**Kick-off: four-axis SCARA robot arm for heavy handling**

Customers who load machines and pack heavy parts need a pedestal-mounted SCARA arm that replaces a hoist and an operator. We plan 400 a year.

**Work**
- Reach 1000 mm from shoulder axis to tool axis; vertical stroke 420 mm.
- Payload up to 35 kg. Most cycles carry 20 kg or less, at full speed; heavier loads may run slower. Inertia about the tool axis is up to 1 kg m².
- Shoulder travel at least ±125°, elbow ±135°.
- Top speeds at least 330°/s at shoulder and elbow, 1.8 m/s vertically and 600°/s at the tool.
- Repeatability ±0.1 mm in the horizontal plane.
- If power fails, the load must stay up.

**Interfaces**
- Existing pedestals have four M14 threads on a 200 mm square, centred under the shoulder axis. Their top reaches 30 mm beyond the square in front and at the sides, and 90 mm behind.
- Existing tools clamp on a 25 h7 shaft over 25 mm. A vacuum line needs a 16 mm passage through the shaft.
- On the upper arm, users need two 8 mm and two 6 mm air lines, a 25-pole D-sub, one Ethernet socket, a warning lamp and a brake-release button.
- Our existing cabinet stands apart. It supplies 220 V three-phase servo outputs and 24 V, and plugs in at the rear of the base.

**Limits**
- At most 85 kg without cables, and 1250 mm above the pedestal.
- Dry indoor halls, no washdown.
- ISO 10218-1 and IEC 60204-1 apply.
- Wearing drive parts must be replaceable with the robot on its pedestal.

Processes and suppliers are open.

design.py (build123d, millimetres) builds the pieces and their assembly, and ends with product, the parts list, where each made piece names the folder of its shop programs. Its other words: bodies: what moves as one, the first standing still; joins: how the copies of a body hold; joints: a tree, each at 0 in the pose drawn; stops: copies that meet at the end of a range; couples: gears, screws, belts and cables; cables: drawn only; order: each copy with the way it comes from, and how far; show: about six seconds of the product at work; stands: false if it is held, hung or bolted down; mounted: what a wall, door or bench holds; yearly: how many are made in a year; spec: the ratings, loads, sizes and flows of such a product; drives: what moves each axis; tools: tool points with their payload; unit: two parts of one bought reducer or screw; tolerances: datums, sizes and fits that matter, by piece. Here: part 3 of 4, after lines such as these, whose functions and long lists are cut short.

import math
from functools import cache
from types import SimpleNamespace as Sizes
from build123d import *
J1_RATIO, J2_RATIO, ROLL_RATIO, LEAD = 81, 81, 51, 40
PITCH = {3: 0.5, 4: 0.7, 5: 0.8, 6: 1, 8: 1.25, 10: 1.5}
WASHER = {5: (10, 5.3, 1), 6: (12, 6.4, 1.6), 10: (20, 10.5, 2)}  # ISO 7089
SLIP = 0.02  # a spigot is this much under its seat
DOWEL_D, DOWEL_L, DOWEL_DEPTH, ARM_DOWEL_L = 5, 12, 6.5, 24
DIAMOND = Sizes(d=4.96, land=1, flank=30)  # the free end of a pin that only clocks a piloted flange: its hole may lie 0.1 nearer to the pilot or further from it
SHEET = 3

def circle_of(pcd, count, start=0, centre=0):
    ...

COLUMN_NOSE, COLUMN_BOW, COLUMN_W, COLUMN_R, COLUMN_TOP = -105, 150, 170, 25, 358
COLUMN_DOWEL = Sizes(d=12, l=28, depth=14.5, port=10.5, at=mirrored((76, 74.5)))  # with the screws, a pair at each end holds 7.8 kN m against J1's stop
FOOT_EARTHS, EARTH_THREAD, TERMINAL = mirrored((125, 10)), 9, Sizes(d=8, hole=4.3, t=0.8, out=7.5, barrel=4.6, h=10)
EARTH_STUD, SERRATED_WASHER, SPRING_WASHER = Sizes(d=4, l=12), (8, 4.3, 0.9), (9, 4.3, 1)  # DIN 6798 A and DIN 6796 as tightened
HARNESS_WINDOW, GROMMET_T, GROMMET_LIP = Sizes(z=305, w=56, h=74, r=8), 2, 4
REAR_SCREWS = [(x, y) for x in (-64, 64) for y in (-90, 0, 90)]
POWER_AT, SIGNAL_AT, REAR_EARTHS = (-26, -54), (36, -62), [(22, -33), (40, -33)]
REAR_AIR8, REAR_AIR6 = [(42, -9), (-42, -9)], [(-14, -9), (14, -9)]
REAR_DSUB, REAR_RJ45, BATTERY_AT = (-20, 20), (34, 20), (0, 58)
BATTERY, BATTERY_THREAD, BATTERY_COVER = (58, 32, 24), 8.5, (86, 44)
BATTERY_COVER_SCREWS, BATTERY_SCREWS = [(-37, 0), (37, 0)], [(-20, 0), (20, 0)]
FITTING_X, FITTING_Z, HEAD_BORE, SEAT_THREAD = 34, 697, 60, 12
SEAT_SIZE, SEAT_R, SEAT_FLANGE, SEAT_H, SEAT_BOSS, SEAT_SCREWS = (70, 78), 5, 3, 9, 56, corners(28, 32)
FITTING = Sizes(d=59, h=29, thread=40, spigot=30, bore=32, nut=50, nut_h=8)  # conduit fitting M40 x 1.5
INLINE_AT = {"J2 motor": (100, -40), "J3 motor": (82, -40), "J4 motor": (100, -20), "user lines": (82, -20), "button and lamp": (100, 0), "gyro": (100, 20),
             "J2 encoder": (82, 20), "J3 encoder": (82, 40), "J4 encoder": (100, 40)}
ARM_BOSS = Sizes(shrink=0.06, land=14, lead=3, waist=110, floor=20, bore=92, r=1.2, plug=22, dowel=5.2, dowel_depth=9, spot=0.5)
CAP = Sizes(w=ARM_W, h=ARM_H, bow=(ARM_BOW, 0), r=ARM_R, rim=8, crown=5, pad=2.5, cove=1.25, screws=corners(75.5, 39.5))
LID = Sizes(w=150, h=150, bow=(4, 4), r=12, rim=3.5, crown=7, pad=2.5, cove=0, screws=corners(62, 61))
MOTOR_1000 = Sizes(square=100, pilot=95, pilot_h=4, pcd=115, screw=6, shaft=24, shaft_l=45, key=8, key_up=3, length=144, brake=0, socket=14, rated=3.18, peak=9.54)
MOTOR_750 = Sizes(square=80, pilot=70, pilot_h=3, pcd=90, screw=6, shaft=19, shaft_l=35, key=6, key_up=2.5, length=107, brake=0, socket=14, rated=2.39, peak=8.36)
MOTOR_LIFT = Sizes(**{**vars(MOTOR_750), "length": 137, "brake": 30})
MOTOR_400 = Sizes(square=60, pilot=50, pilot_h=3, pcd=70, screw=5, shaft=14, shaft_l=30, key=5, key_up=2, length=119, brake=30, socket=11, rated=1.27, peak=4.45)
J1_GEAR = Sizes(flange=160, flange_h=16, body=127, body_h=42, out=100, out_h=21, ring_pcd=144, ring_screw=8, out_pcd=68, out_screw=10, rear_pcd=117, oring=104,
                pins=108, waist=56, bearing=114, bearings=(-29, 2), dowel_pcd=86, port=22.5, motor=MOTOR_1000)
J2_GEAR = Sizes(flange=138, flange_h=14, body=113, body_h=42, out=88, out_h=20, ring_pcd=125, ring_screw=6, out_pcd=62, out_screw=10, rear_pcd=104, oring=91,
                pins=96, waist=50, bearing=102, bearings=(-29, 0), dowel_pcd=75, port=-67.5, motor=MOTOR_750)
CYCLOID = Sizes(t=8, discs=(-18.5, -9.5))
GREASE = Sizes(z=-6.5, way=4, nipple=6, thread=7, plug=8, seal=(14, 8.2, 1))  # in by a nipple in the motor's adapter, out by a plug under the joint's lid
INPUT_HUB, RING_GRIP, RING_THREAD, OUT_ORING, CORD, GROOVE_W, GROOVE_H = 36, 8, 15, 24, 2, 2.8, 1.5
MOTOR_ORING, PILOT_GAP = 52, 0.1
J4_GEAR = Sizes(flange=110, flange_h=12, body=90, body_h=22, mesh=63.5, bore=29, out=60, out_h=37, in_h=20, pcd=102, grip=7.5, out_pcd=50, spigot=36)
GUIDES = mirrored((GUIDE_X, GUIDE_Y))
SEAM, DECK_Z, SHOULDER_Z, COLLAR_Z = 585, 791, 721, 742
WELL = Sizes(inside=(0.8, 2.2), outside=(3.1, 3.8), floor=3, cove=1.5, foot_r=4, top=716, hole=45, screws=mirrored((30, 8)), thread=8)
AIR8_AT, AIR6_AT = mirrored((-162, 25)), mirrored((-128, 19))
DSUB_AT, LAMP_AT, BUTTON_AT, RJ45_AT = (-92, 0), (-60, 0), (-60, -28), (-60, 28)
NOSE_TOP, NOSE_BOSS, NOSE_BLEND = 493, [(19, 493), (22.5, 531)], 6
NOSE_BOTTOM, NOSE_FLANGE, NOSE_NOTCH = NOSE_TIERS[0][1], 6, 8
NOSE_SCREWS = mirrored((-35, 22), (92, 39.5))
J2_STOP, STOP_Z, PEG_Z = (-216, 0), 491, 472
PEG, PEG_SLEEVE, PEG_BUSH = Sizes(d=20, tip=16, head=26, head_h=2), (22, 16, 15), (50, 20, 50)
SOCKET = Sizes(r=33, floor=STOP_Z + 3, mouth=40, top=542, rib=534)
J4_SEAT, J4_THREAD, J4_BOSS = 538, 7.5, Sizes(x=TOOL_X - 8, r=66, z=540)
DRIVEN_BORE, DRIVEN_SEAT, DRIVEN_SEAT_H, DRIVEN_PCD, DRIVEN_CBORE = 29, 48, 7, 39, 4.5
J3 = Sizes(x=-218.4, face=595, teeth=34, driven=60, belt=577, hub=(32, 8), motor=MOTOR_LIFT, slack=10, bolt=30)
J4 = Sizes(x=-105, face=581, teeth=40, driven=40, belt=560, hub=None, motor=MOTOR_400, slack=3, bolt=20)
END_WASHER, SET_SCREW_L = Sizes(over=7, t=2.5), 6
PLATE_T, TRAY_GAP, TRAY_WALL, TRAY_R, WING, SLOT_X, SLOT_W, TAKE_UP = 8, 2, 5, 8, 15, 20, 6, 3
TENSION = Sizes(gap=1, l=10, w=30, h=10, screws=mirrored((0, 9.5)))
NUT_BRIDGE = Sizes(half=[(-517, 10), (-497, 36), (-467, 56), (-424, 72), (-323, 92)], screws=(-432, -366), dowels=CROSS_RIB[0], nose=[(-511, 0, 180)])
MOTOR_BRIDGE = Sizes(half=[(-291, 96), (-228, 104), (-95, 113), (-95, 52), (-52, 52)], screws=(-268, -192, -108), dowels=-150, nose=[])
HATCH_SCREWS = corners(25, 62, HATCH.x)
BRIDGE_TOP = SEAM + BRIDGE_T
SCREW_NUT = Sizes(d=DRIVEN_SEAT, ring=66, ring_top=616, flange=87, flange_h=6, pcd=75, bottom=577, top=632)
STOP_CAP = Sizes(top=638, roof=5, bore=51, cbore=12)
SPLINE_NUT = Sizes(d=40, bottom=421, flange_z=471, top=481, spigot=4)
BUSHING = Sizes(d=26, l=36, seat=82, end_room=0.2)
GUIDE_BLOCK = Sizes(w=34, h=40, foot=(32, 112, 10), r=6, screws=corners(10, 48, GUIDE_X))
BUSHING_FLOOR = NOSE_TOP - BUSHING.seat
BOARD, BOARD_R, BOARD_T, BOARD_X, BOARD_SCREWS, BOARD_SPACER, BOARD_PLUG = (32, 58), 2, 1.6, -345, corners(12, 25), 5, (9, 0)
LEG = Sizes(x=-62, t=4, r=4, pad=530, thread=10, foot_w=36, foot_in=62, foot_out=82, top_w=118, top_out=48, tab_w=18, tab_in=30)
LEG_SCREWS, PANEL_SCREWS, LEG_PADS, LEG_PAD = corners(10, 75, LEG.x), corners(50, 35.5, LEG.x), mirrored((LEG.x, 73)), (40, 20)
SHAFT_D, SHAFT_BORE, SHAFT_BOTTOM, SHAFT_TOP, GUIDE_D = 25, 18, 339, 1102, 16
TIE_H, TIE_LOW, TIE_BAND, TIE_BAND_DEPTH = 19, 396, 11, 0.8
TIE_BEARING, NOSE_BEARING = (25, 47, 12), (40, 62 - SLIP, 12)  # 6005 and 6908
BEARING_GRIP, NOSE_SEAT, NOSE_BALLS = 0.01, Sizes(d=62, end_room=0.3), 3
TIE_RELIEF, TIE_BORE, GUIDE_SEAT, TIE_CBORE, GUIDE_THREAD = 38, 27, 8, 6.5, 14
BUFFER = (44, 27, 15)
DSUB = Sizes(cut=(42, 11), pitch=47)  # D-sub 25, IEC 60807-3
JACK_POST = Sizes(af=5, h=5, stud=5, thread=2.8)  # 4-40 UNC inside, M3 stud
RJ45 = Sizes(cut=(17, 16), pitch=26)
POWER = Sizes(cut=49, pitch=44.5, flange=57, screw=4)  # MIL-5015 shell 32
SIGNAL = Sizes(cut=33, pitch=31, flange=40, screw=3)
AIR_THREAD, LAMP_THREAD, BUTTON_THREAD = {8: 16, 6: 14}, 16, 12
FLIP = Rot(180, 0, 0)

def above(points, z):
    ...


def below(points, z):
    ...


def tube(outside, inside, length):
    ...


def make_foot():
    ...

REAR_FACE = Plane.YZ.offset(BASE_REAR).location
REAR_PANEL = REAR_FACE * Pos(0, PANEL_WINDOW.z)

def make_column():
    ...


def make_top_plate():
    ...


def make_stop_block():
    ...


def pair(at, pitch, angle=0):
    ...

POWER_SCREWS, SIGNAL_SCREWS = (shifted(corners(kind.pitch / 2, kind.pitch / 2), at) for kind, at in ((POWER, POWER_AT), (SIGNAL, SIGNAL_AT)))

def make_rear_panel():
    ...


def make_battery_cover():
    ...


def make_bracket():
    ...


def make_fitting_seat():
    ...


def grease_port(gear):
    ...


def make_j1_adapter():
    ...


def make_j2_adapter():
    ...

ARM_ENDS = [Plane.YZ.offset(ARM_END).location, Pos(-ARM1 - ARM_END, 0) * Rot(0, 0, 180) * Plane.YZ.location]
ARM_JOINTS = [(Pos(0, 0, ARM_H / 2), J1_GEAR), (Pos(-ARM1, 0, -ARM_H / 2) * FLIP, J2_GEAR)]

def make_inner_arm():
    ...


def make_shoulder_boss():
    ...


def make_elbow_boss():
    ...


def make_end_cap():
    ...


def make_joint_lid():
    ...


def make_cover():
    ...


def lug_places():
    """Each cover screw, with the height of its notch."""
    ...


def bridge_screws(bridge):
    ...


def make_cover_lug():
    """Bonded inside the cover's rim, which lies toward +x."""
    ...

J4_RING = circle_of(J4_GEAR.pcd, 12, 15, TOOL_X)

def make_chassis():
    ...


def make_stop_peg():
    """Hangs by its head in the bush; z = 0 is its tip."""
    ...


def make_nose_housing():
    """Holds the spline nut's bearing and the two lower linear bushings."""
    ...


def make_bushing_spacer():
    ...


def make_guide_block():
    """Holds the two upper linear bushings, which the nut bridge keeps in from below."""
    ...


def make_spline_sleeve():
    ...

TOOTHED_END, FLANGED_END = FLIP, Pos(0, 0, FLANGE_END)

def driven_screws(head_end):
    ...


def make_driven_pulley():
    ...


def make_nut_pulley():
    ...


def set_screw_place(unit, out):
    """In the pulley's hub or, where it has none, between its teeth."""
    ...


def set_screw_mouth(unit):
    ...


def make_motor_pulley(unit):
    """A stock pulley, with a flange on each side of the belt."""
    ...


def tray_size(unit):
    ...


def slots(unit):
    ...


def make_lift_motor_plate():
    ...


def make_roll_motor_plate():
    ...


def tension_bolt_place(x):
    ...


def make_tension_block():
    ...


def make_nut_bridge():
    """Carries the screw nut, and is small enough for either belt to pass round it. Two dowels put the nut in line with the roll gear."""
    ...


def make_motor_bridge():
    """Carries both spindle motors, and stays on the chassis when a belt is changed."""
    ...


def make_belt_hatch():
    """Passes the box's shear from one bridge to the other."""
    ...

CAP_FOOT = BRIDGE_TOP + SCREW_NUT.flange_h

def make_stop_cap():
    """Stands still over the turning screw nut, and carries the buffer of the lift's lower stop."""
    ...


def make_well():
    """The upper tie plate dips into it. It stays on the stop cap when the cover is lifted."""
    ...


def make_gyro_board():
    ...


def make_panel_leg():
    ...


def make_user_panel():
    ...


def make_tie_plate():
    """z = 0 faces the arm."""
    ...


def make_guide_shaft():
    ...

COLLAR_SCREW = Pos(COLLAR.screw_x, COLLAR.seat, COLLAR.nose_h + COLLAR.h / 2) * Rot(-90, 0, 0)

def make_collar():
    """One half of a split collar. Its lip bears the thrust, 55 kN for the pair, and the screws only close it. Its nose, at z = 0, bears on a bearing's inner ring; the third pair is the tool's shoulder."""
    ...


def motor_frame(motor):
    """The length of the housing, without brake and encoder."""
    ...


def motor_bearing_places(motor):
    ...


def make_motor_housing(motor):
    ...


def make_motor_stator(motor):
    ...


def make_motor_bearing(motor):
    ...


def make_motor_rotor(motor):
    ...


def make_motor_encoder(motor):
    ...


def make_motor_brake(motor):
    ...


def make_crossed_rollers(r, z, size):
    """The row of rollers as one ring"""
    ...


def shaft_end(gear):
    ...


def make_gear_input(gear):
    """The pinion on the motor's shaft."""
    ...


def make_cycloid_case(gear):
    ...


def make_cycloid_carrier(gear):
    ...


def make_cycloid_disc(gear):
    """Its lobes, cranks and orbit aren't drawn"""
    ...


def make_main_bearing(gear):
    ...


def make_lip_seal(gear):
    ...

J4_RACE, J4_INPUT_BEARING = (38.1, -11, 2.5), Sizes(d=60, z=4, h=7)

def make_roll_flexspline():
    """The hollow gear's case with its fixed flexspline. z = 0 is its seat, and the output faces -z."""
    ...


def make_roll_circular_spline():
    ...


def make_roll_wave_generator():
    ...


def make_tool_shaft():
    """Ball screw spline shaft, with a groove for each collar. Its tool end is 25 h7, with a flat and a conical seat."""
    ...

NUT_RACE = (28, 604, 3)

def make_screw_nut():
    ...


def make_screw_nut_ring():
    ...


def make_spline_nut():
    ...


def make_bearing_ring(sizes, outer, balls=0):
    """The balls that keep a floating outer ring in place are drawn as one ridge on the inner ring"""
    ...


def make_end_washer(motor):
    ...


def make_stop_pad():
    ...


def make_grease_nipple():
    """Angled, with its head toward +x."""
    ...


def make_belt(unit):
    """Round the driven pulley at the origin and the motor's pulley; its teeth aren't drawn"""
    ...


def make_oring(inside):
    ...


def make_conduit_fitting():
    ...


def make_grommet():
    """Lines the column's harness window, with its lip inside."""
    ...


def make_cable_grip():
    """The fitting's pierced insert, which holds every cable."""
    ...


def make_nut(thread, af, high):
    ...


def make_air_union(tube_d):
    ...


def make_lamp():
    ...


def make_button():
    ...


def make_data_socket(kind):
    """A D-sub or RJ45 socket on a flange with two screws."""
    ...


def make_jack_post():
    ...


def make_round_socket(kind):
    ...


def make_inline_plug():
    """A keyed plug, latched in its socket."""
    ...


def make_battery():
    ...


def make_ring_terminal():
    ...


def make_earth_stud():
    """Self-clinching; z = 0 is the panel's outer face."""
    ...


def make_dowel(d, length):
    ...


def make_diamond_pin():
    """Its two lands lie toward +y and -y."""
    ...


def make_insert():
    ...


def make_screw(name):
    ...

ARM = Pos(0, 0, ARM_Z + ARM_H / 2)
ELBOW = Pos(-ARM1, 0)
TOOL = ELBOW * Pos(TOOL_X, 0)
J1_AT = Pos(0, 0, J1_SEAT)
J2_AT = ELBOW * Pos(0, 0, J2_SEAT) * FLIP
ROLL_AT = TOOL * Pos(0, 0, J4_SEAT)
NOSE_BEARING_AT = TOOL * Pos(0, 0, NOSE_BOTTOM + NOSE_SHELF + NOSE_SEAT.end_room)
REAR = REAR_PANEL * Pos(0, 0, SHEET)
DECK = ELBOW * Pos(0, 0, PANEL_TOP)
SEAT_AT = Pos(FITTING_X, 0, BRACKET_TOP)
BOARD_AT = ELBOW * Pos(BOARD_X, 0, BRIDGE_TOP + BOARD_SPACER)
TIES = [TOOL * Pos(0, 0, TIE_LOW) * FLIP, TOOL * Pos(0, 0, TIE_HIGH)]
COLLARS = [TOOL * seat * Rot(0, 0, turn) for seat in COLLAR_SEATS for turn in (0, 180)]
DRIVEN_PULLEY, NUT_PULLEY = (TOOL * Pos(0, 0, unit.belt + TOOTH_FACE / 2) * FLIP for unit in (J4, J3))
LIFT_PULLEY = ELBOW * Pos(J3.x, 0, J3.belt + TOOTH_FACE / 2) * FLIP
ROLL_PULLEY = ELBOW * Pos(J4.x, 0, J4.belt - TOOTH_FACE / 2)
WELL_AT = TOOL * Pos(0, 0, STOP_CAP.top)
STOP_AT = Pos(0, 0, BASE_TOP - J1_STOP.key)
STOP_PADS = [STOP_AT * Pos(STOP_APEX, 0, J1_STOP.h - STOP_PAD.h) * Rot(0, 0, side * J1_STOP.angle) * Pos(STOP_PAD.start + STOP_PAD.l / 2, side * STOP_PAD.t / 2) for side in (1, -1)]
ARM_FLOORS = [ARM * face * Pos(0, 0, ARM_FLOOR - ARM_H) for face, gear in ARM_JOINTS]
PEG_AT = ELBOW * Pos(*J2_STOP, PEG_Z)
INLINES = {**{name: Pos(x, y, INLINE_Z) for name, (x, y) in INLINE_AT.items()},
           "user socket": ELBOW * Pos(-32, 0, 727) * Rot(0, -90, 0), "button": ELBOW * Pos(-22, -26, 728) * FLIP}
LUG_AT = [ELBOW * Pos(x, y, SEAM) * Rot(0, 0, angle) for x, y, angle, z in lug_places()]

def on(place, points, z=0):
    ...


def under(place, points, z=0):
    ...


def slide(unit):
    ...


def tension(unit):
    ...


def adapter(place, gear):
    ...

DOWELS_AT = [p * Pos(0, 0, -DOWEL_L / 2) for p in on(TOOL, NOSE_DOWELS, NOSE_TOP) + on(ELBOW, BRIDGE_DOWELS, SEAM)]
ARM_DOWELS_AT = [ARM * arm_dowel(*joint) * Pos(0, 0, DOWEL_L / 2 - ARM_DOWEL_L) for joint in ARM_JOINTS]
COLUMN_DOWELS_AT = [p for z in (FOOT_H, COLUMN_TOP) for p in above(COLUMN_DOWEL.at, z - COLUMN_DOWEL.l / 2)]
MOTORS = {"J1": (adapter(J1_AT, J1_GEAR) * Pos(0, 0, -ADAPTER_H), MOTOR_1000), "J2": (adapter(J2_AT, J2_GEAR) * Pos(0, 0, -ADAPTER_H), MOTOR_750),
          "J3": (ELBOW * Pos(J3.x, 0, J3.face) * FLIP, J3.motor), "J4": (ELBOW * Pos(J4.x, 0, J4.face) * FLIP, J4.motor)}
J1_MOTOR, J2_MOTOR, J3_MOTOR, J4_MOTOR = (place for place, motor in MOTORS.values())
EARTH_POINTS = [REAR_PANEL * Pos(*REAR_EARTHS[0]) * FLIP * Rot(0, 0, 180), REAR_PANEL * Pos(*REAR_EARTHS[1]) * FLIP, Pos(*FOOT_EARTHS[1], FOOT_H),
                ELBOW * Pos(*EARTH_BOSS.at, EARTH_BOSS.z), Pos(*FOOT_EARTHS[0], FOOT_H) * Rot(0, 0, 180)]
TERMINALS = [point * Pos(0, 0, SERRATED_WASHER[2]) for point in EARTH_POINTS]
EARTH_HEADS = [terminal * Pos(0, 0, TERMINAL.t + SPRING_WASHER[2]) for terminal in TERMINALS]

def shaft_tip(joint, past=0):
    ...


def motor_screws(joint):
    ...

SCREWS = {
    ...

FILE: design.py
    "rear panel": ("Button screw M4x10", "base", on(REAR, REAR_SCREWS)),
    "foot earth": ("Button screw M4x10", "base", [EARTH_HEADS[2], EARTH_HEADS[4]]),
    "chassis earth": ("Button screw M4x10", "outer arm", [EARTH_HEADS[3]]),
    "power socket": ("Button screw M4x8", "base", on(REAR, POWER_SCREWS, 3)),
    "signal socket": ("Button screw M3x6", "base", on(REAR, SIGNAL_SCREWS, 3)),
    "rear network": ("Button screw M3x4", "base", on(REAR, pair(REAR_RJ45, RJ45.pitch), 1)),
    "battery": ("Button screw M3x10", "base", on(REAR * Pos(*BATTERY_AT), BATTERY_SCREWS, SHEET)),
    "battery cover": ("Button screw M3x6", "base", on(REAR * Pos(*BATTERY_AT), BATTERY_COVER_SCREWS, SHEET)),
    "shoulder lid": ("Screw M4x10", "inner arm", on(ARM * ARM_JOINTS[0][0], LID.screws, LID.pad)),
    "elbow lid": ("Screw M4x10", "inner arm", on(ARM * ARM_JOINTS[1][0], LID.screws, LID.pad)),
    "rear cap": ("Screw M4x10", "inner arm", on(ARM * ARM_ENDS[0], CAP.screws, CAP.pad)),
    "front cap": ("Screw M4x10", "inner arm", on(ARM * ARM_ENDS[1], CAP.screws, CAP.pad)),
    "J2 output": ("Screw M10x45", "inner arm", on(ARM_FLOORS[1], circle_of(J2_GEAR.out_pcd, 8), ARM_BOSS.floor + WASHER[10][2])),
    "J2 grease": ("Screw M8x10", "inner arm", [ARM_FLOORS[1] * Pos(0, 0, GREASE.seal[2])]),
    "J2 ring": ("Screw M6x20", "outer arm", on(J2_AT, circle_of(J2_GEAR.ring_pcd, 12, 15), RING_GRIP)),
    "J2 adapter": ("Screw M5x25", "outer arm", under(J2_MOTOR, circle_of(J2_GEAR.rear_pcd, 4))),
    "J2 motor": ("Screw M6x16", "outer arm", motor_screws("J2")),
    "J2 shaft": ("Screw M6x16", "J2 rotor", [J2_AT * Pos(0, 0, shaft_end(J2_GEAR) + 5)]),
    "J4 ring": ("Screw M4x14", "outer arm", on(ELBOW, J4_RING, J4_SEAT + J4_GEAR.grip)),
    "spline nut": ("Screw M5x40", "J4 output", under(TOOL, circle_of(J4_GEAR.out_pcd, 6), SPLINE_NUT.flange_z)),
    "nose": ("Screw M4x14", "outer arm", under(TOOL, NOSE_SCREWS, NOSE_TOP - NOSE_FLANGE)),
    "J4 pulley": ("Screw M4x12", "J4 input", [DRIVEN_PULLEY * p * Pos(0, 0, -DRIVEN_CBORE) for p in driven_screws(TOOTHED_END)]),
    "J3 pulley": ("Screw M4x12", "screw nut", [NUT_PULLEY * p * Pos(0, 0, -DRIVEN_CBORE) for p in driven_screws(FLANGED_END)]),
    "screw nut": ("Screw M5x40", "outer arm", on(TOOL, circle_of(SCREW_NUT.pcd, 6, 30), STOP_CAP.top - STOP_CAP.cbore)),
    "well": ("Button screw M4x10", "outer arm", on(WELL_AT, WELL.screws, WELL.floor)),
    "nut bridge": ("Screw M6x20", "outer arm", on(ELBOW, bridge_screws(NUT_BRIDGE), BRIDGE_TOP)),
    "motor bridge": ("Screw M6x20", "outer arm", on(ELBOW, bridge_screws(MOTOR_BRIDGE), BRIDGE_TOP)),
    "hatch": ("Screw M6x12", "outer arm", on(ELBOW, HATCH_SCREWS, BRIDGE_TOP + SHEET)),
    "guide block": ("Screw M6x20", "outer arm", on(TOOL, GUIDE_BLOCK.screws, BRIDGE_TOP + GUIDE_BLOCK.foot[2])),
    "board": ("Screw M3x12", "outer arm", on(BOARD_AT, BOARD_SCREWS, BOARD_T)),
    "slides": ("Screw M5x20", "outer arm", [p for unit in (J3, J4) for p in on(slide(unit), slots(unit), PLATE_T + WASHER[5][2])]),
    "tension blocks": ("Screw M4x20", "outer arm", [p for unit in (J3, J4) for p in on(tension(unit), TENSION.screws, TENSION.h)]),
    **{f"{joint} tension": (f"Hex bolt M4x{unit.bolt}", "outer arm", [slide(unit) * tension_bolt_place(-tray_size(unit) / 2 - unit.bolt)]) for joint, unit in (("J3", J3), ("J4", J4))},
    "J3 motor": ("Screw M6x16", "outer arm", motor_screws("J3")),
    "J4 motor": ("Screw M5x16", "outer arm", motor_screws("J4")),
    "J3 shaft": ("Screw M6x12", "J3 rotor", [shaft_tip("J3", END_WASHER.t)]),
    "J4 shaft": ("Screw M5x12", "J4 rotor", [shaft_tip("J4", END_WASHER.t)]),
    **{f"{joint} hub": (f"Set screw M5x{SET_SCREW_L}", f"{joint} rotor", [pulley * set_screw_place(unit, (unit.motor.shaft - SLIP) / 2 + SET_SCREW_L)])
       for joint, unit, pulley in (("J3", J3, LIFT_PULLEY), ("J4", J4, ROLL_PULLEY))},
    "legs": ("Screw M5x12", "outer arm", on(ELBOW, LEG_SCREWS, LEG.pad + LEG.t)),
    "user panel": ("Screw M4x10", "outer arm", on(DECK, PANEL_SCREWS)),
    "user network": ("Button screw M3x4", "outer arm", on(DECK, pair(RJ45_AT, RJ45.pitch), 1)),
    "cover nose": ("Screw M4x45", "outer arm", [ELBOW * Pos(x, y, z) * FLIP for x, y, angle, z in lug_places()[:2]]),
    "cover": ("Screw M4x60", "outer arm", [ELBOW * Pos(x, y, z) * FLIP for x, y, angle, z in lug_places()[2:]]),
    "lower tie": ("Screw M6x16", "carriage", on(TIES[0], GUIDES, TIE_H - TIE_CBORE)),
    "upper tie": ("Screw M6x16", "carriage", on(TIES[1], GUIDES, TIE_H - TIE_CBORE)),
    **{f"collar {k}": ("Screw M3x12", "tool", [half * COLLAR_SCREW]) for k, half in enumerate(COLLARS, 1)},
}


def copies(places, piece):
    return [place * piece for place in places]


def screws(name):
    return copies([place for screw, body, places in SCREWS.values() if screw == name for place in places], make_screw(name))


def washers(size, *groups):
    return copies([place * Pos(0, 0, -WASHER[size][2]) for group in groups for place in SCREWS[group][2]], tube(*WASHER[size]))


def locknuts(rear, deck):
    return under(REAR_PANEL, rear) + under(DECK, deck, -SHEET)


if __name__ == "__main__":
    assembly = Compound(children=[
        Location() * make_foot(),  # Foot-1
        Location() * make_column(),  # Column-1
        Pos(0, 0, COLUMN_TOP) * make_top_plate(),  # Top plate-1
        STOP_AT * make_stop_block(),  # Stop block-1
        *copies(STOP_PADS, make_stop_pad()),  # Stop pad
        *copies(DOWELS_AT, make_dowel(DOWEL_D, DOWEL_L)),  # Dowel
        *copies(ARM_DOWELS_AT, make_diamond_pin()),  # Arm dowel

        *copies(COLUMN_DOWELS_AT, make_dowel(COLUMN_DOWEL.d, COLUMN_DOWEL.l)),  # Column dowel
        REAR_FACE * Pos(0, HARNESS_WINDOW.z) * make_grommet(),  # Grommet-1
        REAR_PANEL * make_rear_panel(),  # Rear panel-1
        REAR * Pos(*BATTERY_AT) * make_battery_cover(),  # Battery cover-1
        REAR * Pos(*BATTERY_AT) * make_battery(),  # Battery-1
        REAR * Pos(*POWER_AT) * make_round_socket(POWER),  # Power socket-1
        REAR * Pos(*SIGNAL_AT) * make_round_socket(SIGNAL),  # Signal socket-1
        Location() * make_bracket(),  # Cable bracket-1
        SEAT_AT * make_fitting_seat(),  # Fitting seat-1
        *copies([Pos(FITTING_X, 0, FITTING_Z), DECK], make_conduit_fitting()),  # Conduit fitting
        *copies([Pos(FITTING_X, 0, FITTING_Z) * Rot(0, 180, 0), DECK], make_cable_grip()),  # Cable grip
        *copies([SEAT_AT * Pos(0, 0, SEAT_H), SEAT_AT * FLIP, DECK * Pos(0, 0, -SHEET) * FLIP], make_nut(FITTING.thread, FITTING.nut, FITTING.nut_h)),  # Fitting nut
        J1_AT * make_cycloid_case(J1_GEAR),  # J1 gear case-1
        *copies([J1_AT * Pos(0, 0, z) for z in J1_GEAR.bearings], make_main_bearing(J1_GEAR)),  # J1 main bearing
        J1_AT * Pos(0, 0, J1_GEAR.flange_h - 5) * make_lip_seal(J1_GEAR),  # J1 lip seal-1
        J1_AT * make_cycloid_carrier(J1_GEAR),  # J1 output carrier-1
        *copies([J1_AT * Pos(0, 0, z) for z in CYCLOID.discs], make_cycloid_disc(J1_GEAR)),  # J1 cycloid disc
        J1_AT * make_gear_input(J1_GEAR),  # J1 input pinion-1
        adapter(J1_AT, J1_GEAR) * make_j1_adapter(),  # J1 motor adapter-1
        adapter(J1_AT, J1_GEAR) * Pos(0, 0, -GROOVE_H / 2) * make_oring(J1_GEAR.oring),  # J1 O-ring-1
        J1_MOTOR * make_motor_housing(MOTOR_1000),  # 1 kW motor housing-1
        J1_MOTOR * Pos(0, 0, 14 - motor_frame(MOTOR_1000)) * make_motor_stator(MOTOR_1000),  # 1 kW stator-1
        *copies([J1_MOTOR * p for p in motor_bearing_places(MOTOR_1000)], make_motor_bearing(MOTOR_1000)),  # 1 kW motor bearing
        J1_MOTOR * make_motor_rotor(MOTOR_1000),  # 1 kW rotor-1
        J1_MOTOR * make_motor_encoder(MOTOR_1000),  # 1 kW encoder-1
        ARM * make_inner_arm(),  # Inner arm-1
        ARM_FLOORS[0] * make_shoulder_boss(),  # Shoulder boss-1
        ARM_FLOORS[1] * make_elbow_boss(),  # Elbow boss-1
        *copies([ARM * end for end in ARM_ENDS], make_end_cap()),  # End cap
        *copies([ARM * face for face, gear in ARM_JOINTS], make_joint_lid()),  # Joint lid
        *copies([place * Pos(0, 0, gear.out_h - GROOVE_H / 2) for place, gear in ((J1_AT, J1_GEAR), (J2_AT, J2_GEAR))], make_oring(OUT_ORING)),  # Output O-ring
        *copies([place * Pos(0, 0, motor.pilot_h + GROOVE_H / 2) for place, motor in (MOTORS["J1"], MOTORS["J2"])], make_oring(MOTOR_ORING)),  # Motor O-ring
        *copies([adapter(place, gear) * grease_port(gear) for place, gear in ((J1_AT, J1_GEAR), (J2_AT, J2_GEAR))], make_grease_nipple()),  # Grease nipple
        *copies(ARM_FLOORS, tube(*GREASE.seal)),  # Sealing washer
        ELBOW * make_chassis(),  # Chassis-1
        ELBOW * Pos(*J2_STOP, SOCKET.floor) * tube(*PEG_BUSH),  # Peg bush-1
        PEG_AT * make_stop_peg(),  # Stop peg-1
        PEG_AT * tube(*PEG_SLEEVE),  # Peg sleeve-1
        J2_AT * make_cycloid_case(J2_GEAR),  # J2 gear case-1
        *copies([J2_AT * Pos(0, 0, z) for z in J2_GEAR.bearings], make_main_bearing(J2_GEAR)),  # J2 main bearing
        J2_AT * Pos(0, 0, J2_GEAR.flange_h - 5) * make_lip_seal(J2_GEAR),  # J2 lip seal-1
        J2_AT * make_cycloid_carrier(J2_GEAR),  # J2 output carrier-1
        *copies([J2_AT * Pos(0, 0, z) for z in CYCLOID.discs], make_cycloid_disc(J2_GEAR)),  # J2 cycloid disc
        J2_AT * make_gear_input(J2_GEAR),  # J2 input pinion-1
        adapter(J2_AT, J2_GEAR) * make_j2_adapter(),  # J2 motor adapter-1
        adapter(J2_AT, J2_GEAR) * Pos(0, 0, -GROOVE_H / 2) * make_oring(J2_GEAR.oring),  # J2 O-ring-1
        J2_MOTOR * make_motor_housing(MOTOR_750),  # 750 W motor housing-1
        J2_MOTOR * Pos(0, 0, 14 - motor_frame(MOTOR_750)) * make_motor_stator(MOTOR_750),  # 750 W stator-1
        *copies([J2_MOTOR * p for p in motor_bearing_places(MOTOR_750)], make_motor_bearing(MOTOR_750)),  # 750 W motor bearing
        J2_MOTOR * make_motor_rotor(MOTOR_750),  # 750 W rotor-1
        J2_MOTOR * make_motor_encoder(MOTOR_750),  # 750 W encoder-1
        J3_MOTOR * make_motor_housing(MOTOR_LIFT),  # Lift motor housing-1
        J3_MOTOR * Pos(0, 0, 14 - motor_frame(MOTOR_LIFT)) * make_motor_stator(MOTOR_LIFT),  # Lift stator-1
        *copies([J3_MOTOR * p for p in motor_bearing_places(MOTOR_LIFT)], make_motor_bearing(MOTOR_LIFT)),  # Lift motor bearing
        J3_MOTOR * make_motor_rotor(MOTOR_LIFT),  # Lift rotor-1
        J3_MOTOR * make_motor_brake(MOTOR_LIFT),  # Lift motor brake-1
        J3_MOTOR * make_motor_encoder(MOTOR_LIFT),  # Lift encoder-1
        J4_MOTOR * make_motor_housing(MOTOR_400),  # 400 W motor housing-1
        J4_MOTOR * Pos(0, 0, 14 - motor_frame(MOTOR_400)) * make_motor_stator(MOTOR_400),  # 400 W stator-1
        *copies([J4_MOTOR * p for p in motor_bearing_places(MOTOR_400)], make_motor_bearing(MOTOR_400)),  # 400 W motor bearing
        J4_MOTOR * make_motor_rotor(MOTOR_400),  # 400 W rotor-1
        J4_MOTOR * make_motor_brake(MOTOR_400),  # 400 W motor brake-1
        J4_MOTOR * make_motor_encoder(MOTOR_400),  # 400 W encoder-1
        ROLL_AT * make_roll_flexspline(),  # J4 flexspline-1
        ROLL_AT * make_crossed_rollers(*J4_RACE),  # J4 crossed-roller bearing-1
        ROLL_AT * Pos(0, 0, J4_INPUT_BEARING.z) * tube(J4_INPUT_BEARING.d, DRIVEN_SEAT + 0.04, J4_INPUT_BEARING.h),  # J4 input bearing-1
        ROLL_AT * make_roll_circular_spline(),  # J4 circular spline-1
        ROLL_AT * make_roll_wave_generator(),  # J4 wave generator-1
        TOOL * Pos(0, 0, SPLINE_NUT.top) * make_spline_sleeve(),  # Spline sleeve-1
        TOOL * make_spline_nut(),  # Spline nut-1
        TOOL * make_nose_housing(),  # Nose housing-1
        NOSE_BEARING_AT * make_bearing_ring(NOSE_BEARING, True, NOSE_BALLS),  # Nose bearing outer ring-1
        NOSE_BEARING_AT * make_bearing_ring(NOSE_BEARING, False, NOSE_BALLS),  # Nose bearing inner ring-1
        *copies(on(TOOL, GUIDES, BUSHING_FLOOR) + on(TOOL, GUIDES, BRIDGE_TOP), tube(BUSHING.d - SLIP, GUIDE_D + 0.04, BUSHING.l)),  # Linear bushing
        *copies(on(TOOL, GUIDES, BUSHING_FLOOR + BUSHING.l), make_bushing_spacer()),  # Bushing spacer
        ELBOW * Pos(0, 0, SEAM) * make_nut_bridge(),  # Nut bridge-1
        TOOL * Pos(0, 0, BRIDGE_TOP) * make_guide_block(),  # Guide block-1
        ELBOW * Pos(0, 0, SEAM) * make_motor_bridge(),  # Motor bridge-1
        ELBOW * Pos(0, 0, BRIDGE_TOP) * make_belt_hatch(),  # Belt hatch-1
        TOOL * make_screw_nut_ring(),  # Screw nut ring-1
        TOOL * make_crossed_rollers(*NUT_RACE),  # Screw nut bearing-1
        TOOL * make_screw_nut(),  # Screw nut-1
        TOOL * Pos(0, 0, CAP_FOOT) * make_stop_cap(),  # Stop cap-1
        WELL_AT * make_well(),  # Well-1
        DRIVEN_PULLEY * make_driven_pulley(),  # Driven pulley-1
        NUT_PULLEY * make_nut_pulley(),  # Nut pulley-1
        LIFT_PULLEY * make_motor_pulley(J3),  # Lift pulley-1
        ROLL_PULLEY * make_motor_pulley(J4),  # Roll pulley-1
        shaft_tip("J3") * make_end_washer(J3.motor),  # Lift end washer-1
        shaft_tip("J4") * make_end_washer(J4.motor),  # Roll end washer-1
        TOOL * Pos(0, 0, J3.belt) * make_belt(J3),  # Lift belt-1
        TOOL * Pos(0, 0, J4.belt) * make_belt(J4),  # Roll belt-1
        *copies([tension(J3), tension(J4)], make_tension_block()),  # Tension block
        slide(J3) * make_lift_motor_plate(),  # Lift motor plate-1
        slide(J4) * make_roll_motor_plate(),  # Roll motor plate-1
        BOARD_AT * make_gyro_board(),  # Gyro board-1
        *copies(on(BOARD_AT, BOARD_SCREWS, -BOARD_SPACER), tube(6, 3.2, BOARD_SPACER)),  # Board spacer
        *copies([ELBOW * Pos(LEG.x, 0) * Rot(0, 0, turn) for turn in (0, 180)], make_panel_leg()),  # Panel leg
        DECK * Pos(0, 0, -SHEET) * make_user_panel(),  # User panel-1
        *copies(on(REAR, REAR_AIR8) + on(DECK, AIR8_AT), make_air_union(8)),  # Air union 8
        *copies(on(REAR, REAR_AIR6) + on(DECK, AIR6_AT), make_air_union(6)),  # Air union 6
        *copies([REAR * Pos(*REAR_DSUB), DECK * Pos(*DSUB_AT) * Rot(0, 0, 90)], make_data_socket(DSUB)),  # D-sub socket
        *copies([REAR * Pos(*REAR_RJ45), DECK * Pos(*RJ45_AT)], make_data_socket(RJ45)),  # Network socket
        *copies(on(REAR, pair(REAR_DSUB, DSUB.pitch), 1) + on(DECK, pair(DSUB_AT, DSUB.pitch, 90), 1), make_jack_post()),  # Jack post
        *copies(INLINES.values(), make_inline_plug()),  # Inline plug
        DECK * Pos(*LAMP_AT) * make_lamp(),  # Lamp-1
        DECK * Pos(*BUTTON_AT) * make_button(),  # Brake button-1
        *copies(locknuts(REAR_AIR8, AIR8_AT + [LAMP_AT]), make_nut(16, 24, 8)),  # Nut M16
        *copies(locknuts(REAR_AIR6, AIR6_AT), make_nut(14, 21, 7)),  # Nut M14
        *copies(locknuts([], [BUTTON_AT]), make_nut(12, 18, 6)),  # Nut M12
        ELBOW * make_cover(),  # Cover-1
        *copies(LUG_AT, make_cover_lug()),  # Cover lug
        *copies([lug * FLIP for lug in LUG_AT], make_insert()),  # Insert
        TOOL * Pos(0, 0, SHAFT_BOTTOM) * make_tool_shaft(),  # Tool shaft-1
        *copies(on(TOOL, GUIDES, TIE_LOW - GUIDE_SEAT), make_guide_shaft()),  # Guide shaft
        *copies(TIES, make_tie_plate()),  # Tie plate
        *copies(TIES, make_bearing_ring(TIE_BEARING, True)),  # Tie bearing outer ring
        *copies(TIES, make_bearing_ring(TIE_BEARING, False)),  # Tie bearing inner ring
        *copies(COLLARS, make_collar()),  # Collar
        *copies([TOOL * Pos(0, 0, z) for z in (SPLINE_NUT.bottom - BUFFER[2], STOP_CAP.top)], tube(*BUFFER)),  # Buffer
        *copies(under(REAR, REAR_EARTHS), make_earth_stud()),  # Earth stud
        *copies(EARTH_POINTS, tube(*SERRATED_WASHER)),  # Serrated washer
        *copies(TERMINALS, make_ring_terminal()),  # Ring terminal
        *copies([terminal * Pos(0, 0, TERMINAL.t) for terminal in TERMINALS], tube(*SPRING_WASHER)),  # Spring washer
        *copies([*EARTH_HEADS[:2], *(tension(unit) * tension_bolt_place(-TENSION.l / 2) for unit in (J3, J4))], make_nut(4, 7, 3.2)),  # Nut M4
        *washers(5, "slides"),  # Washer M5
        *washers(6, "bracket"),  # Washer M6
        *washers(10, "J1 output", "J2 output"),  # Washer M10
        *screws("Screw M3x12"),  # Screw M3x12
        *screws("Screw M4x10"),  # Screw M4x10
        *screws("Screw M4x12"),  # Screw M4x12
        *screws("Screw M4x14"),  # Screw M4x14
        *screws("Screw M4x20"),  # Screw M4x20
        *screws("Screw M4x45"),  # Screw M4x45
        *screws("Screw M4x60"),  # Screw M4x60
        *screws("Screw M5x12"),  # Screw M5x12
        *screws("Screw M5x16"),  # Screw M5x16
        *screws("Screw M5x20"),  # Screw M5x20
        *screws("Screw M5x25"),  # Screw M5x25
        *screws("Screw M5x40"),  # Screw M5x40
        *screws("Screw M6x12"),  # Screw M6x12
        *screws("Screw M6x16"),  # Screw M6x16
        *screws("Screw M6x20"),  # Screw M6x20
        *screws("Screw M6x25"),  # Screw M6x25
        *screws("Screw M8x10"),  # Screw M8x10
        *screws("Screw M8x20"),  # Screw M8x20
        *screws("Screw M10x25"),  # Screw M10x25
        *screws("Screw M10x45"),  # Screw M10x45
        *screws("Button screw M3x4"),  # Button screw M3x4
        *screws("Button screw M3x6"),  # Button screw M3x6
        *screws("Button screw M3x10"),  # Button screw M3x10
        *screws("Button screw M4x8"),  # Button screw M4x8
        *screws("Button screw M4x10"),  # Button screw M4x10
        *screws("Hex bolt M4x20"),  # Hex bolt M4x20
        *screws("Hex bolt M4x30"),  # Hex bolt M4x30
        *screws("Set screw M5x6"),  # Set screw M5x6
    ])


# ======== The product
def numbered(piece, first, last=0):
    return [f"{piece}-{k}" for k in range(first, (last or first) + 1)]


def one(*pieces):
    return [f"{piece}-1" for piece in pieces]


def screw_names(group):
    screw, before = SCREWS[group][0], 0
    for name, (other, body, places) in SCREWS.items():
        if name == group:
            return numbered(screw, before + 1, before + len(places))
        before += len(places) * (other == screw)


def motor_parts(size):
    """The parts of a servo motor that stand still."""
    return [f"{size} {part}-1" for part in ("motor housing", "stator", "encoder")] + numbered(f"{size} motor bearing", 1, 2)


def female(size, places, depth):
    return [{"male": False, "d": size, "pitch": PITCH.get(size, 1.5), "from": list(p.position), "to": list((p * Pos(0, 0, -depth)).position)} for p in places]


def male(size, pitch, length):
    return [{"male": True, "d": size, "pitch": pitch, "from": [0, 0, 0], "to": [0, 0, -length]}]


def made(folder, material, finish, **more):
    return {"folder": folder, "material": material, "finish": finish, **more}


def bought(name, finish, grams, material="steel", **more):
    return {"bought": name, "finish": finish, "grams": grams, "material": material, **more}


def servo(size, name, motor, grams):
    housing, stator, rotor, bearing, encoder = grams
    return {f"{size} motor housing": bought(name, "black paint", housing, "aluminium"), f"{size} stator": bought(name, "copper", stator),
            f"{size} rotor": bought(name, "steel", rotor, threads=female(motor.screw, [Pos(0, 0, motor.shaft_l)], 14)),
            f"{size} motor bearing": bought(name, "steel", bearing), f"{size} encoder": bought(name, "dark grey plastic", encoder, "PBT")}


def cycloid(joint, name, gear, grams):
    case, bearing, carrier, disc, pinion = grams
    return {f"{joint} gear case": bought(name, "steel", case, threads=female(5, below(circle_of(gear.rear_pcd, 4), -gear.body_h), 12)),
            f"{joint} main bearing": bought(name, "chrome", bearing), f"{joint} lip seal": bought(name, "black rubber", 15, "rubber NBR"),
            f"{joint} output carrier": bought(name, "blackened steel", carrier, threads=female(gear.out_screw, above(circle_of(gear.out_pcd, 8), gear.out_h), 15)),
            f"{joint} cycloid disc": bought(name, "steel", disc), f"{joint} input pinion": bought(name, "steel", pinion)}


def stock_pulley(unit, grams):
    name = f"timing pulley {unit.teeth}-5M, two flanges, {unit.motor.shaft} H7 bore with keyway, anodised"
    return bought(name, "aluminium", grams, "aluminium", threads=female(5, [set_screw_place(unit, set_screw_mouth(unit))], set_screw_mouth(unit) - unit.motor.shaft / 2))


WHITE, WHITE_PLASTIC, GREY, GREY_RUBBER, ALLOY = "#dedee9 paint", "#dedee9 plastic", "#b9babf paint", "#b9babf plastic", "aluminium 6061-T6"
# Tilt with 35 kg: 222 N m at the elbow and 610 at the shoulder at rest, 540 and 1320 at the lift's peak torque. Only a crash puts the lift's whole 1900 N on them: 910 and 2120.
SHOULDER_GEAR = "cycloidal reducer, 81:1, 400 N m (1000 peak), 160 mm flange, with main bearings for 1600 N m of tilt (3200 momentary)"
ELBOW_GEAR = "cycloidal reducer, 81:1, 245 N m (610 peak), 138 mm flange, with main bearings for 780 N m of tilt (1560 momentary)"
ROLL_GEAR = "hollow-shaft strain wave reducer, size 25, 50:1, 110 mm flange, 29 mm bore, with crossed-roller bearing"
SPINDLE = f"ground ball screw spline {SHAFT_D} x {LEAD}, d x n to 100 000, hollow shaft 763 mm with three ring grooves, rotary screw nut and flanged spline nut"
ROLL_MOTOR = "AC servo motor 400 W 220 V 2.5 A, 60 mm flange, 1.27 N m, 6000 rpm, 23-bit absolute encoder, 24 V brake"
LIFT_MOTOR = "AC servo motor 750 W 220 V 4.8 A, 80 mm flange, 2.39 N m, 6000 rpm, 23-bit absolute encoder, 24 V brake of 3.2 N m"
CONDUIT_FITTING = "swivel conduit fitting M40 x 1.5 with a split multi-hole strain relief insert"
STANDARD = {"Screw": "ISO4762", "Button screw": "ISO7380", "Hex bolt": "ISO4017", "Set screw": "ISO4026"}

PIECES = {
    "Foot": made("foot", ALLOY, WHITE),
    "Column": made("column", "aluminium 6063-T6", WHITE),
    "Top plate": made("top_plate", ALLOY, "#c9c9d0 paint"),
    "Stop block": made("stop_block", "alloy steel 42CrMo4", "zinc steel"),
    "Rear panel": made("rear_panel", "mild steel S235", "dark grey paint"),
    "Battery cover": made("battery_cover", "mild steel S235", "dark grey paint"),
    "Cable bracket": made("bracket", "aluminium A356", WHITE),
    "Fitting seat": made("fitting_seat", ALLOY, WHITE),
    "J1 motor adapter": made("j1_adapter", ALLOY, "aluminium"),
    "J2 motor adapter": made("j2_adapter", ALLOY, "aluminium"),
    "Inner arm": made("inner_arm", "aluminium 6063-T6", WHITE),
    "Shoulder boss": made("shoulder_boss", ALLOY, "aluminium"),
    "Elbow boss": made("elbow_boss", ALLOY, "aluminium"),
    "End cap": made("end_cap", "ABS", WHITE_PLASTIC),
    "Joint lid": made("joint_lid", "ABS", WHITE_PLASTIC),
    "Chassis": made("chassis", "aluminium A356", GREY),
    "Stop peg": made("stop_peg", "alloy steel 42CrMo4", "zinc steel"),
    "Cover": made("cover", "ABS V0", "#e6e6f2 plastic"),
    "Cover lug": made("cover_lug", "ABS V0", WHITE_PLASTIC),
    "Nose housing": made("nose_housing", ALLOY, WHITE),
    "Bushing spacer": made("bushing_spacer", ALLOY, "aluminium"),
    "Spline sleeve": made("spline_sleeve", "steel C45", "blackened steel"),
    "Nut bridge": made("nut_bridge", ALLOY, "aluminium"),
    "Guide block": made("guide_block", ALLOY, "aluminium"),
    "Motor bridge": made("motor_bridge", ALLOY, "aluminium"),
    "Belt hatch": made("belt_hatch", "mild steel S235", "zinc steel"),
    "Stop cap": made("stop_cap", "aluminium 7075-T6", "aluminium"),
    "Well": made("well", "ABS V0", WHITE_PLASTIC),
    "Driven pulley": made("driven_pulley", "aluminium 7075-T6", "aluminium"),
    "Nut pulley": made("nut_pulley", "aluminium 7075-T6", "aluminium"),
    "Tension block": made("tension_block", "mild steel S235", "zinc steel"),
    "Lift motor plate": made("lift_motor_plate", ALLOY, "aluminium"),
    "Roll motor plate": made("roll_motor_plate", ALLOY, "aluminium"),
    "Gyro board": made("gyro_board", "FR4", "green plastic"),
    "Panel leg": made("panel_leg", "mild steel S235", "zinc steel"),
    "User panel": made("user_panel", "mild steel S235", "black paint"),
    "Guide shaft": made("guide_shaft", "hardened shaft steel", "chrome"),
    "Tie plate": made("tie_plate", ALLOY, "chrome"),
    "Collar": made("collar", "alloy steel 42CrMo4", "chrome"),
    **servo("1 kW", "AC servo motor 1 kW 220 V 7.5 A, 100 mm flange, 3.18 N m, 6000 rpm, 23-bit absolute encoder, shaft seal", MOTOR_1000, (900, 1650, 1000, 70, 160)),
    **servo("750 W", "AC servo motor 750 W 220 V 4.8 A, 80 mm flange, 2.39 N m, 6000 rpm, 23-bit absolute encoder, shaft seal", MOTOR_750, (520, 950, 510, 50, 100)),
    **servo("400 W", ROLL_MOTOR, MOTOR_400, (370, 330, 260, 35, 70)),
    "400 W motor brake": bought(ROLL_MOTOR, "blackened steel", 300),
    **servo("Lift", LIFT_MOTOR, MOTOR_LIFT, (520, 950, 520, 50, 100)),
    "Lift motor brake": bought(LIFT_MOTOR, "blackened steel", 600),
    **cycloid("J1", SHOULDER_GEAR, J1_GEAR, (2340, 130, 2480, 400, 135)),
    **cycloid("J2", ELBOW_GEAR, J2_GEAR, (1660, 130, 1880, 325, 110)),
    "J4 flexspline": bought(ROLL_GEAR, "steel", 930),
    "J4 crossed-roller bearing": bought(ROLL_GEAR, "chrome", 25),
    "J4 input bearing": bought(ROLL_GEAR, "chrome", 45),
    "J4 circular spline": bought(ROLL_GEAR, "blackened steel", 490, threads=female(5, below(circle_of(J4_GEAR.out_pcd, 6), -J4_GEAR.out_h), 12)),
    "J4 wave generator": bought(ROLL_GEAR, "steel", 450, threads=female(4, above(circle_of(DRIVEN_PCD, 4, 45), J4_GEAR.in_h), 9)),
    "Tool shaft": bought(SPINDLE, "chrome", 1400),
    "Screw nut": bought(SPINDLE, "steel", 690, threads=female(4, below(circle_of(DRIVEN_PCD, 4, 45), SCREW_NUT.bottom), 9)),
    "Screw nut ring": bought(SPINDLE, "blackened steel", 320),
    "Screw nut bearing": bought(SPINDLE, "chrome", 25),
    "Spline nut": bought(SPINDLE, "steel", 450),
    "Linear bushing": bought("self-aligning linear ball bushing 16 x 26 x 36, ISO 10285, sealed, 2200 N dynamic, 2400 N static", "steel", 30),
    "Nose bearing outer ring": bought("ball bearing 6908-2RS, 40 x 62 x 12", "steel", 75),
    "Nose bearing inner ring": bought("ball bearing 6908-2RS, 40 x 62 x 12", "steel", 40),
    "Tie bearing outer ring": {"bought": "BEARING 6005"},
    "Tie bearing inner ring": {"bought": "BEARING 6005"},
    "Buffer": bought("urethane ring buffer 44 x 27 x 15, 95 Shore A", "black rubber", 17, "TPU"),
    "Stop pad": bought("urethane pad 28 x 40 x 12, 95 Shore A", GREY_RUBBER, 15, "TPU"),
    "Peg bush": bought("urethane tube spring 50 x 20 x 50, 95 Shore A", GREY_RUBBER, 95, "TPU"),
    "Peg sleeve": bought("urethane sleeve 22 x 16 x 15, 95 Shore A", GREY_RUBBER, 3, "TPU"),
    "Lift belt": bought("toothed belt 700-5M-12", "black rubber", 33, "rubber CR"),
    "Roll belt": bought("toothed belt 890-5M-12", "black rubber", 42, "rubber CR"),
    "Lift pulley": stock_pulley(J3, 105),
    "Roll pulley": stock_pulley(J4, 140),
    "Lift end washer": bought("shaft end washer 26 x 6.6 x 2.5", "zinc steel", 10),
    "Roll end washer": bought("shaft end washer 21 x 5.5 x 2.5", "zinc steel", 6),
    "Grease nipple": bought("grease nipple DIN 71412 C, M6 x 1", "zinc steel", 7, threads=male(GREASE.nipple, 1, 5.5)),
    "Sealing washer": bought("sealing washer DIN 7603 A 8 x 14", "copper", 1, "copper"),
    "J1 O-ring": {"bought": f"ORING {J1_GEAR.oring}x{CORD}", "material": "rubber NBR"},
    "J2 O-ring": {"bought": f"ORING {J2_GEAR.oring}x{CORD}", "material": "rubber NBR"},
    "Output O-ring": {"bought": f"ORING {OUT_ORING}x{CORD}", "material": "rubber NBR"},
    "Motor O-ring": {"bought": f"ORING {MOTOR_ORING}x{CORD}", "material": "rubber NBR"},
    "Grommet": bought("self-adhesive rubber edge strip, L section 11 x 6 x 2, 250 long", "black rubber", 9, "rubber EPDM"),
    "Cable grip": bought(CONDUIT_FITTING, "black plastic", 6, "PA6"),
    "Conduit fitting": bought(CONDUIT_FITTING, "black plastic", 60, "PA6", threads=male(FITTING.thread, 1.5, FITTING.spigot)),
    "Fitting nut": bought("locknut M40 x 1.5", "black plastic", 9, "PA6", threads=female(FITTING.thread, [Pos(0, 0, FITTING.nut_h)], FITTING.nut_h)),
    "Air union 8": bought("push-in bulkhead union for 8 mm tube, 1 MPa", "chrome", 25, "brass", threads=male(AIR_THREAD[8], 1, 18)),
    "Air union 6": bought("push-in bulkhead union for 6 mm tube, 1 MPa", "chrome", 20, "brass", threads=male(AIR_THREAD[6], 1, 18)),
    "D-sub socket": bought("D-sub 25 panel socket, 30 V 0.5 A", "zinc steel", 15),
    "Network socket": bought("RJ45 Cat 5e panel socket", "black plastic", 10, "PBT"),
    "Jack post": bought("D-sub jack post, 4-40 UNC inside, M3 x 5 stud", "chrome", 1, "brass", threads=male(3, PITCH[3], JACK_POST.stud)),
    "Inline plug": bought("keyed wire-to-wire plug with its socket, latching: 6 poles 400 V 20 A for a motor, up to 26 poles 30 V 1 A for signals", "white plastic", 6, "PA6"),
    "Power socket": bought("keyed round flange socket, shell 32, 20 poles and earth, 400 V 25 A", "zinc steel", 170, "zinc"),
    "Signal socket": bought("keyed round flange socket, 37 poles, 30 V 2 A", "zinc steel", 70, "zinc"),
    "Lamp": bought("LED dome indicator 24 V 20 mA, M16 x 1", "#8a2a18 plastic", 12, "PC", threads=male(LAMP_THREAD, 1, 20)),
    "Brake button": bought("momentary push button 24 V 2 A, M12 x 1", "black plastic", 8, "PA6", threads=male(BUTTON_THREAD, 1, 18)),
    "Battery": bought("encoder battery pack 3.6 V, two primary cells ER14505 with fuse, diodes and plug", "black plastic", 60, "ABS", threads=female(3, above(BATTERY_SCREWS, 0), BATTERY_THREAD)),
    "Ring terminal": bought("angled crimp ring terminal M4, 1.5 to 2.5 mm2, tinned", "zinc steel", 1.2, "copper"),
    "Earth stud": {"bought": f"STUD M{EARTH_STUD.d}x{EARTH_STUD.l}"},
    "Serrated washer": bought("serrated lock washer DIN 6798 A 4.3", "zinc steel", 0.2),
    "Spring washer": bought("conical spring washer DIN 6796 4", "zinc steel", 0.4),
    "Board spacer": bought("spacer 6 x 3.2 x 5", "white plastic", 0.2, "PA6"),
    "Dowel": {"bought": f"ISO2338 {DOWEL_D}x{DOWEL_L}"},
    "Arm dowel": bought(f"hardened diamond pin, straight shank, {DOWEL_D} m6 x {ARM_DOWEL_L}, tip {DIAMOND.d}", "steel", 3.4),
    "Column dowel": bought(f"hardened dowel pin ISO 8734, {COLUMN_DOWEL.d} m6 x {COLUMN_DOWEL.l}", "steel", 25),
    **{f"Washer M{size}": {"bought": f"ISO7089 M{size}"} for size in WASHER},
    "Nut M4": {"bought": "ISO4032 M4"},
    "Insert": {"bought": "INSERT M4x8"},
    **{f"Nut M{size}": {"bought": f"ISO4035 M{size}x1"} for size in (12, 14, 16)},  # the fine thin nuts that come with the panel parts
    **{screw: {"bought": STANDARD[screw.rsplit(" ", 1)[0]] + " " + screw.split()[-1], "finish": "zinc steel"} for screw, body, places in SCREWS.values()},
}

J1_CASE, J2_CASE = (one(f"{joint} gear case", f"{joint} lip seal") + numbered(f"{joint} main bearing", 1, 2) for joint in ("J1", "J2"))
J1_OUTPUT, J2_OUTPUT = (one(f"{joint} output carrier") + numbered(f"{joint} cycloid disc", 1, 2) for joint in ("J1", "J2"))
J4_CASE = one("J4 flexspline", "J4 crossed-roller bearing", "J4 input bearing")
J3_MOTOR_CASE, J4_MOTOR_CASE = (motor_parts(size) + one(f"{size} motor brake") for size in ("Lift", "400 W"))
BASE_PLUGS, ARM_PLUGS = numbered("Inline plug", 1, len(INLINE_AT)), numbered("Inline plug", len(INLINE_AT) + 1, len(INLINES))
DECK_PARTS = [*numbered("Air union 8", 3, 4), *numbered("Air union 6", 3, 4), "D-sub socket-2", "Network socket-2", "Lamp-1", "Brake button-1", "Conduit fitting-2", "Cable grip-2"]
DECK_NUTS = [*numbered("Nut M16", 3, 5), *numbered("Nut M14", 3, 4), "Nut M12-1", "Fitting nut-3"]
EARTH_STACK = ("Serrated washer", "Ring terminal", "Spring washer")

BODIES = {
    "base": one("Foot"),
    "J1 rotor": one("1 kW rotor", "J1 input pinion"),
    "inner arm": [*one("Inner arm", "Shoulder boss", "Elbow boss"), *J1_OUTPUT, *J2_OUTPUT, *numbered("Arm dowel", 1, 2),
                  *(name for piece, count in (("End cap", 2), ("Joint lid", 2), ("Output O-ring", 2), ("Sealing washer", 2), ("Washer M10", 16)) for name in numbered(piece, 1, count))],
    "outer arm": [*one("Chassis", "Cover", "J2 motor adapter", "J2 O-ring", "Nose housing", "Nose bearing outer ring", "Nut bridge", "Guide block", "Screw nut ring", "Screw nut bearing", "Lift belt", "Roll belt",
                       "Lift motor plate", "Roll motor plate", "Motor bridge", "Belt hatch", "Stop cap", "Well", "Gyro board", "User panel", "Peg bush", "Stop peg", "Peg sleeve"),
                  *J2_CASE, *motor_parts("750 W"), *J3_MOTOR_CASE, *J4_MOTOR_CASE, *J4_CASE, *DECK_PARTS, *DECK_NUTS, *ARM_PLUGS,
                  *numbered("Dowel", 1, 6), *numbered("Nut M4", 3, 4), *numbered("Jack post", 3, 4), *(f"{piece}-4" for piece in EARTH_STACK), "Motor O-ring-2", "Grease nipple-2", "Buffer-2",
                  *(name for piece, count in (("Linear bushing", 4), ("Bushing spacer", 2), ("Washer M5", 8), ("Tension block", 2), ("Board spacer", 4), ("Panel leg", 2), ("Cover lug", 6), ("Insert", 6))
                    for name in numbered(piece, 1, count))],
    "J2 rotor": one("750 W rotor", "J2 input pinion"),
    "J3 rotor": one("Lift rotor", "Lift pulley", "Lift end washer"),
    "screw nut": one("Screw nut", "Nut pulley"),
    "carriage": [name for piece in ("Tie plate", "Guide shaft", "Tie bearing outer ring") for name in numbered(piece, 1, 2)],
    "tool": ["Tool shaft-1", *numbered("Collar", 1, 6), *numbered("Tie bearing inner ring", 1, 2)],
    "J4 output": one("J4 circular spline", "Spline sleeve", "Spline nut", "Nose bearing inner ring", "Buffer"),
    "J4 input": one("J4 wave generator", "Driven pulley"),
    "J4 rotor": one("400 W rotor", "Roll pulley", "Roll end washer"),
}
for group, (screw, body, places) in SCREWS.items():
    BODIES[body] += screw_names(group)

UP, DOWN, BACK, FRONT = [0, 0, 1], [0, 0, -1], [1, 0, 0], [-1, 0, 0]


def put(names, way, travel):
    return {"put": names.split(", ") if isinstance(names, str) else names, "from": way, "travel": travel}


def screw_in(group, reach=3):
    screw, body, places = SCREWS[group]
    return put(screw_names(group), [round(v, 3) for v in places[0].z_axis.direction], int(screw.rsplit("x", 1)[1]) + reach)


def aside(name, steps, way, travel):
    return [{"group": name, "steps": steps}, put(["@" + name], way, travel)]


def arm_drive(k, gear, size, out, back):
    """The gear goes in from its output's side, the motor on its adapter from behind."""
    place, sizes = ((J1_AT, J1_GEAR), (J2_AT, J2_GEAR))[k - 1]
    nipple = [round(v, 4) for v in (place * grease_port(sizes)).z_axis.direction]
    return [put(gear, out, 70), screw_in(f"J{k} ring"),
            *aside(f"J{k} motor", [put(one(f"J{k} motor adapter"), out, 20), put(numbered("Grease nipple", k), nipple, 10), put(numbered("Motor O-ring", k), back, 15), put(motor_parts(size) + one(f"{size} rotor"), back, 60),
                                   screw_in(f"J{k} motor"), put(one(f"J{k} O-ring"), out, 50)], back, 120),
            screw_in(f"J{k} adapter", 150), screw_in(f"J{k} shaft"), put(numbered("Output O-ring", k), out, 10)]


def earth(points, way, travel):
    return [put([f"{piece}-{k}" for k in points], way, travel) for piece in EARTH_STACK]


def tensioner(name, k, joint):
    return aside(name, [put(numbered("Tension block", k), UP, 10), put(numbered("Nut M4", k + 2), FRONT, 10), screw_in(f"{joint} tension")], UP, 80)


def belt_drive(name, joint, size, case):
    """The motor goes into its tray, its pulley onto the shaft, and all three through the bridge."""
    return aside(f"{name} motor", [put(one(f"{name} motor plate"), UP, 10), put(case + one(f"{size} rotor"), UP, 60), screw_in(f"{joint} motor", 140),
                                   put(one(f"{name} pulley"), DOWN, 40), put(one(f"{name} end washer"), DOWN, 10), screw_in(f"{joint} shaft"), screw_in(f"{joint} hub", 50)], UP, 70)


def collar(k):
    """Two halves close on their groove from either side."""
    return [*(put(numbered("Collar", n), [round(v) for v in COLLARS[n - 1].y_axis.direction], 30) for n in (k, k + 1)), *(screw_in(f"collar {n}") for n in (k, k + 1))]


def tie_plate(k, inner):
    return [put(numbered("Tie plate", k), UP, 20), put(numbered("Tie bearing outer ring", k) + numbered("Tie bearing inner ring", k), inner, 20)]


ORDER = [
    put("Foot-1", UP, 30), *earth((3, 5), UP, 15), screw_in("foot earth"), put(numbered("Column dowel", 1, 2), UP, 20), put("Column-1", UP, 20), screw_in("foot"),
    put("Grommet-1", FRONT, 15), put(numbered("Column dowel", 3, 4), UP, 20),
    *aside("shoulder", [put("Top plate-1", UP, 30), *arm_drive(1, J1_CASE + J1_OUTPUT + one("J1 input pinion"), "1 kW", UP, DOWN),
                        put("Stop block-1", UP, 20), screw_in("J1 stop"), put(numbered("Stop pad", 1, 2), UP, 45)], UP, 200), screw_in("top plate"),
    # The diamond pins are pressed in with their lands along the bolt circle. The chilled bosses drop into the warmed arm, over them.
    *aside("inner arm", [put("Inner arm-1", UP, 10), put("Arm dowel-1", DOWN, 25), put("Arm dowel-2", UP, 25), put("Shoulder boss-1", UP, 90), put("Elbow boss-1", DOWN, 90)], UP, 30),
    put(numbered("Washer M10", 1, 8), UP, 90), screw_in("J1 output"),
    put("Sealing washer-1", UP, 90), screw_in("J1 grease"),
    *aside("elbow", [put("Chassis-1", UP, 30), *arm_drive(2, J2_CASE + J2_OUTPUT + one("J2 input pinion"), "750 W", DOWN, UP),
                     put("Peg bush-1", UP, 100), put("Stop peg-1", UP, 120), put("Peg sleeve-1", DOWN, 20),
                     *earth((4,), UP, 60), screw_in("chassis earth"), put(numbered("Dowel", 3, 6), UP, 15),
                     # On the bench, the nose bearing is pressed on by its inner ring, while a 28 mm post through the gear's bore backs the spline nut. The nose then slides over it by hand.
                     *aside("roll gear", [put("Spline nut-1", UP, 20), put("Spline sleeve-1", UP, 20), put(J4_CASE + one("J4 circular spline", "J4 wave generator"), UP, 20), screw_in("spline nut"),
                                          put("Nose bearing outer ring-1, Nose bearing inner ring-1", DOWN, 20)], UP, 180), screw_in("J4 ring"),
                     *aside("nose", [put("Nose housing-1", UP, 20), put(numbered("Linear bushing", 1, 2), UP, 90), put(numbered("Bushing spacer", 1, 2), UP, 55),
                                     put(numbered("Dowel", 1, 2), UP, 15)], DOWN, 100),
                     screw_in("nose"), put("Buffer-1", DOWN, 20)], UP, 30),
    put(numbered("Washer M10", 9, 16), DOWN, 90), screw_in("J2 output"), put("Sealing washer-2", DOWN, 90), screw_in("J2 grease"),
    put("Driven pulley-1", UP, 50), screw_in("J4 pulley"),
    *aside("motor bridge", [put("Motor bridge-1", UP, 20), *tensioner("lift tensioner", 1, "J3"), *tensioner("roll tensioner", 2, "J4"), screw_in("tension blocks"),
                            *belt_drive("Lift", "J3", "Lift", J3_MOTOR_CASE), *belt_drive("Roll", "J4", "400 W", J4_MOTOR_CASE), put(numbered("Washer M5", 1, 8), UP, 20), screw_in("slides")], UP, 60),
    # With the nose still open, the roll belt is led flat under the lift motor, hooked over its own motor's pulley, slipped down over the driven pulley's plain end, and tensioned.
    screw_in("motor bridge"), {"put": ["Roll belt-1"], "in_place": "wound"},
    *aside("spindle", [put("Nut bridge-1", UP, 20), put(one("Screw nut ring", "Screw nut bearing", "Screw nut", "Tool shaft"), UP, 270), put("Stop cap-1", UP, 510), screw_in("screw nut"),
                       put("Buffer-2", UP, 470), put(numbered("Board spacer", 1, 4), UP, 10), put("Gyro board-1", UP, 10), screw_in("board"),
                       put("Nut pulley-1", DOWN, 260), screw_in("J3 pulley")], UP, 260),
    # While the nut bridge stands 30 mm above the rim, the lift belt passes over the shaft and round that bridge onto both pulleys.
    # Either belt is changed that way, with the shaft run down: cover and hatch off, the board unplugged, five screws out. The shafts stay in their nuts and bushings.
    {"put": ["Lift belt-1"], "in_place": "wound"}, screw_in("nut bridge"), put("Belt hatch-1", UP, 30), screw_in("hatch"),
    # The guide block finds its place on the guide shafts before its screws are tightened.
    put(numbered("Linear bushing", 3, 4), UP, 45), put("Guide block-1", UP, 45), put("Well-1", UP, 470), screw_in("well"),
    *collar(1), *aside("guides", [*tie_plate(1, UP), put(numbered("Guide shaft", 1, 2), UP, 20), screw_in("lower tie")], DOWN, 760), screw_in("guide block"), *collar(5),
    *collar(3), *aside("upper tie", tie_plate(2, DOWN), UP, 30), screw_in("upper tie"),
    put(ARM_PLUGS, UP, 80), put(numbered("Panel leg", 1, 2), UP, 150), screw_in("legs"),
    *aside("user panel", [put("User panel-1", UP, 10), put(DECK_PARTS, UP, 40), put(DECK_NUTS, DOWN, 35), put(numbered("Jack post", 3, 4), UP, 10), screw_in("user network")], UP, 40), screw_in("user panel"),
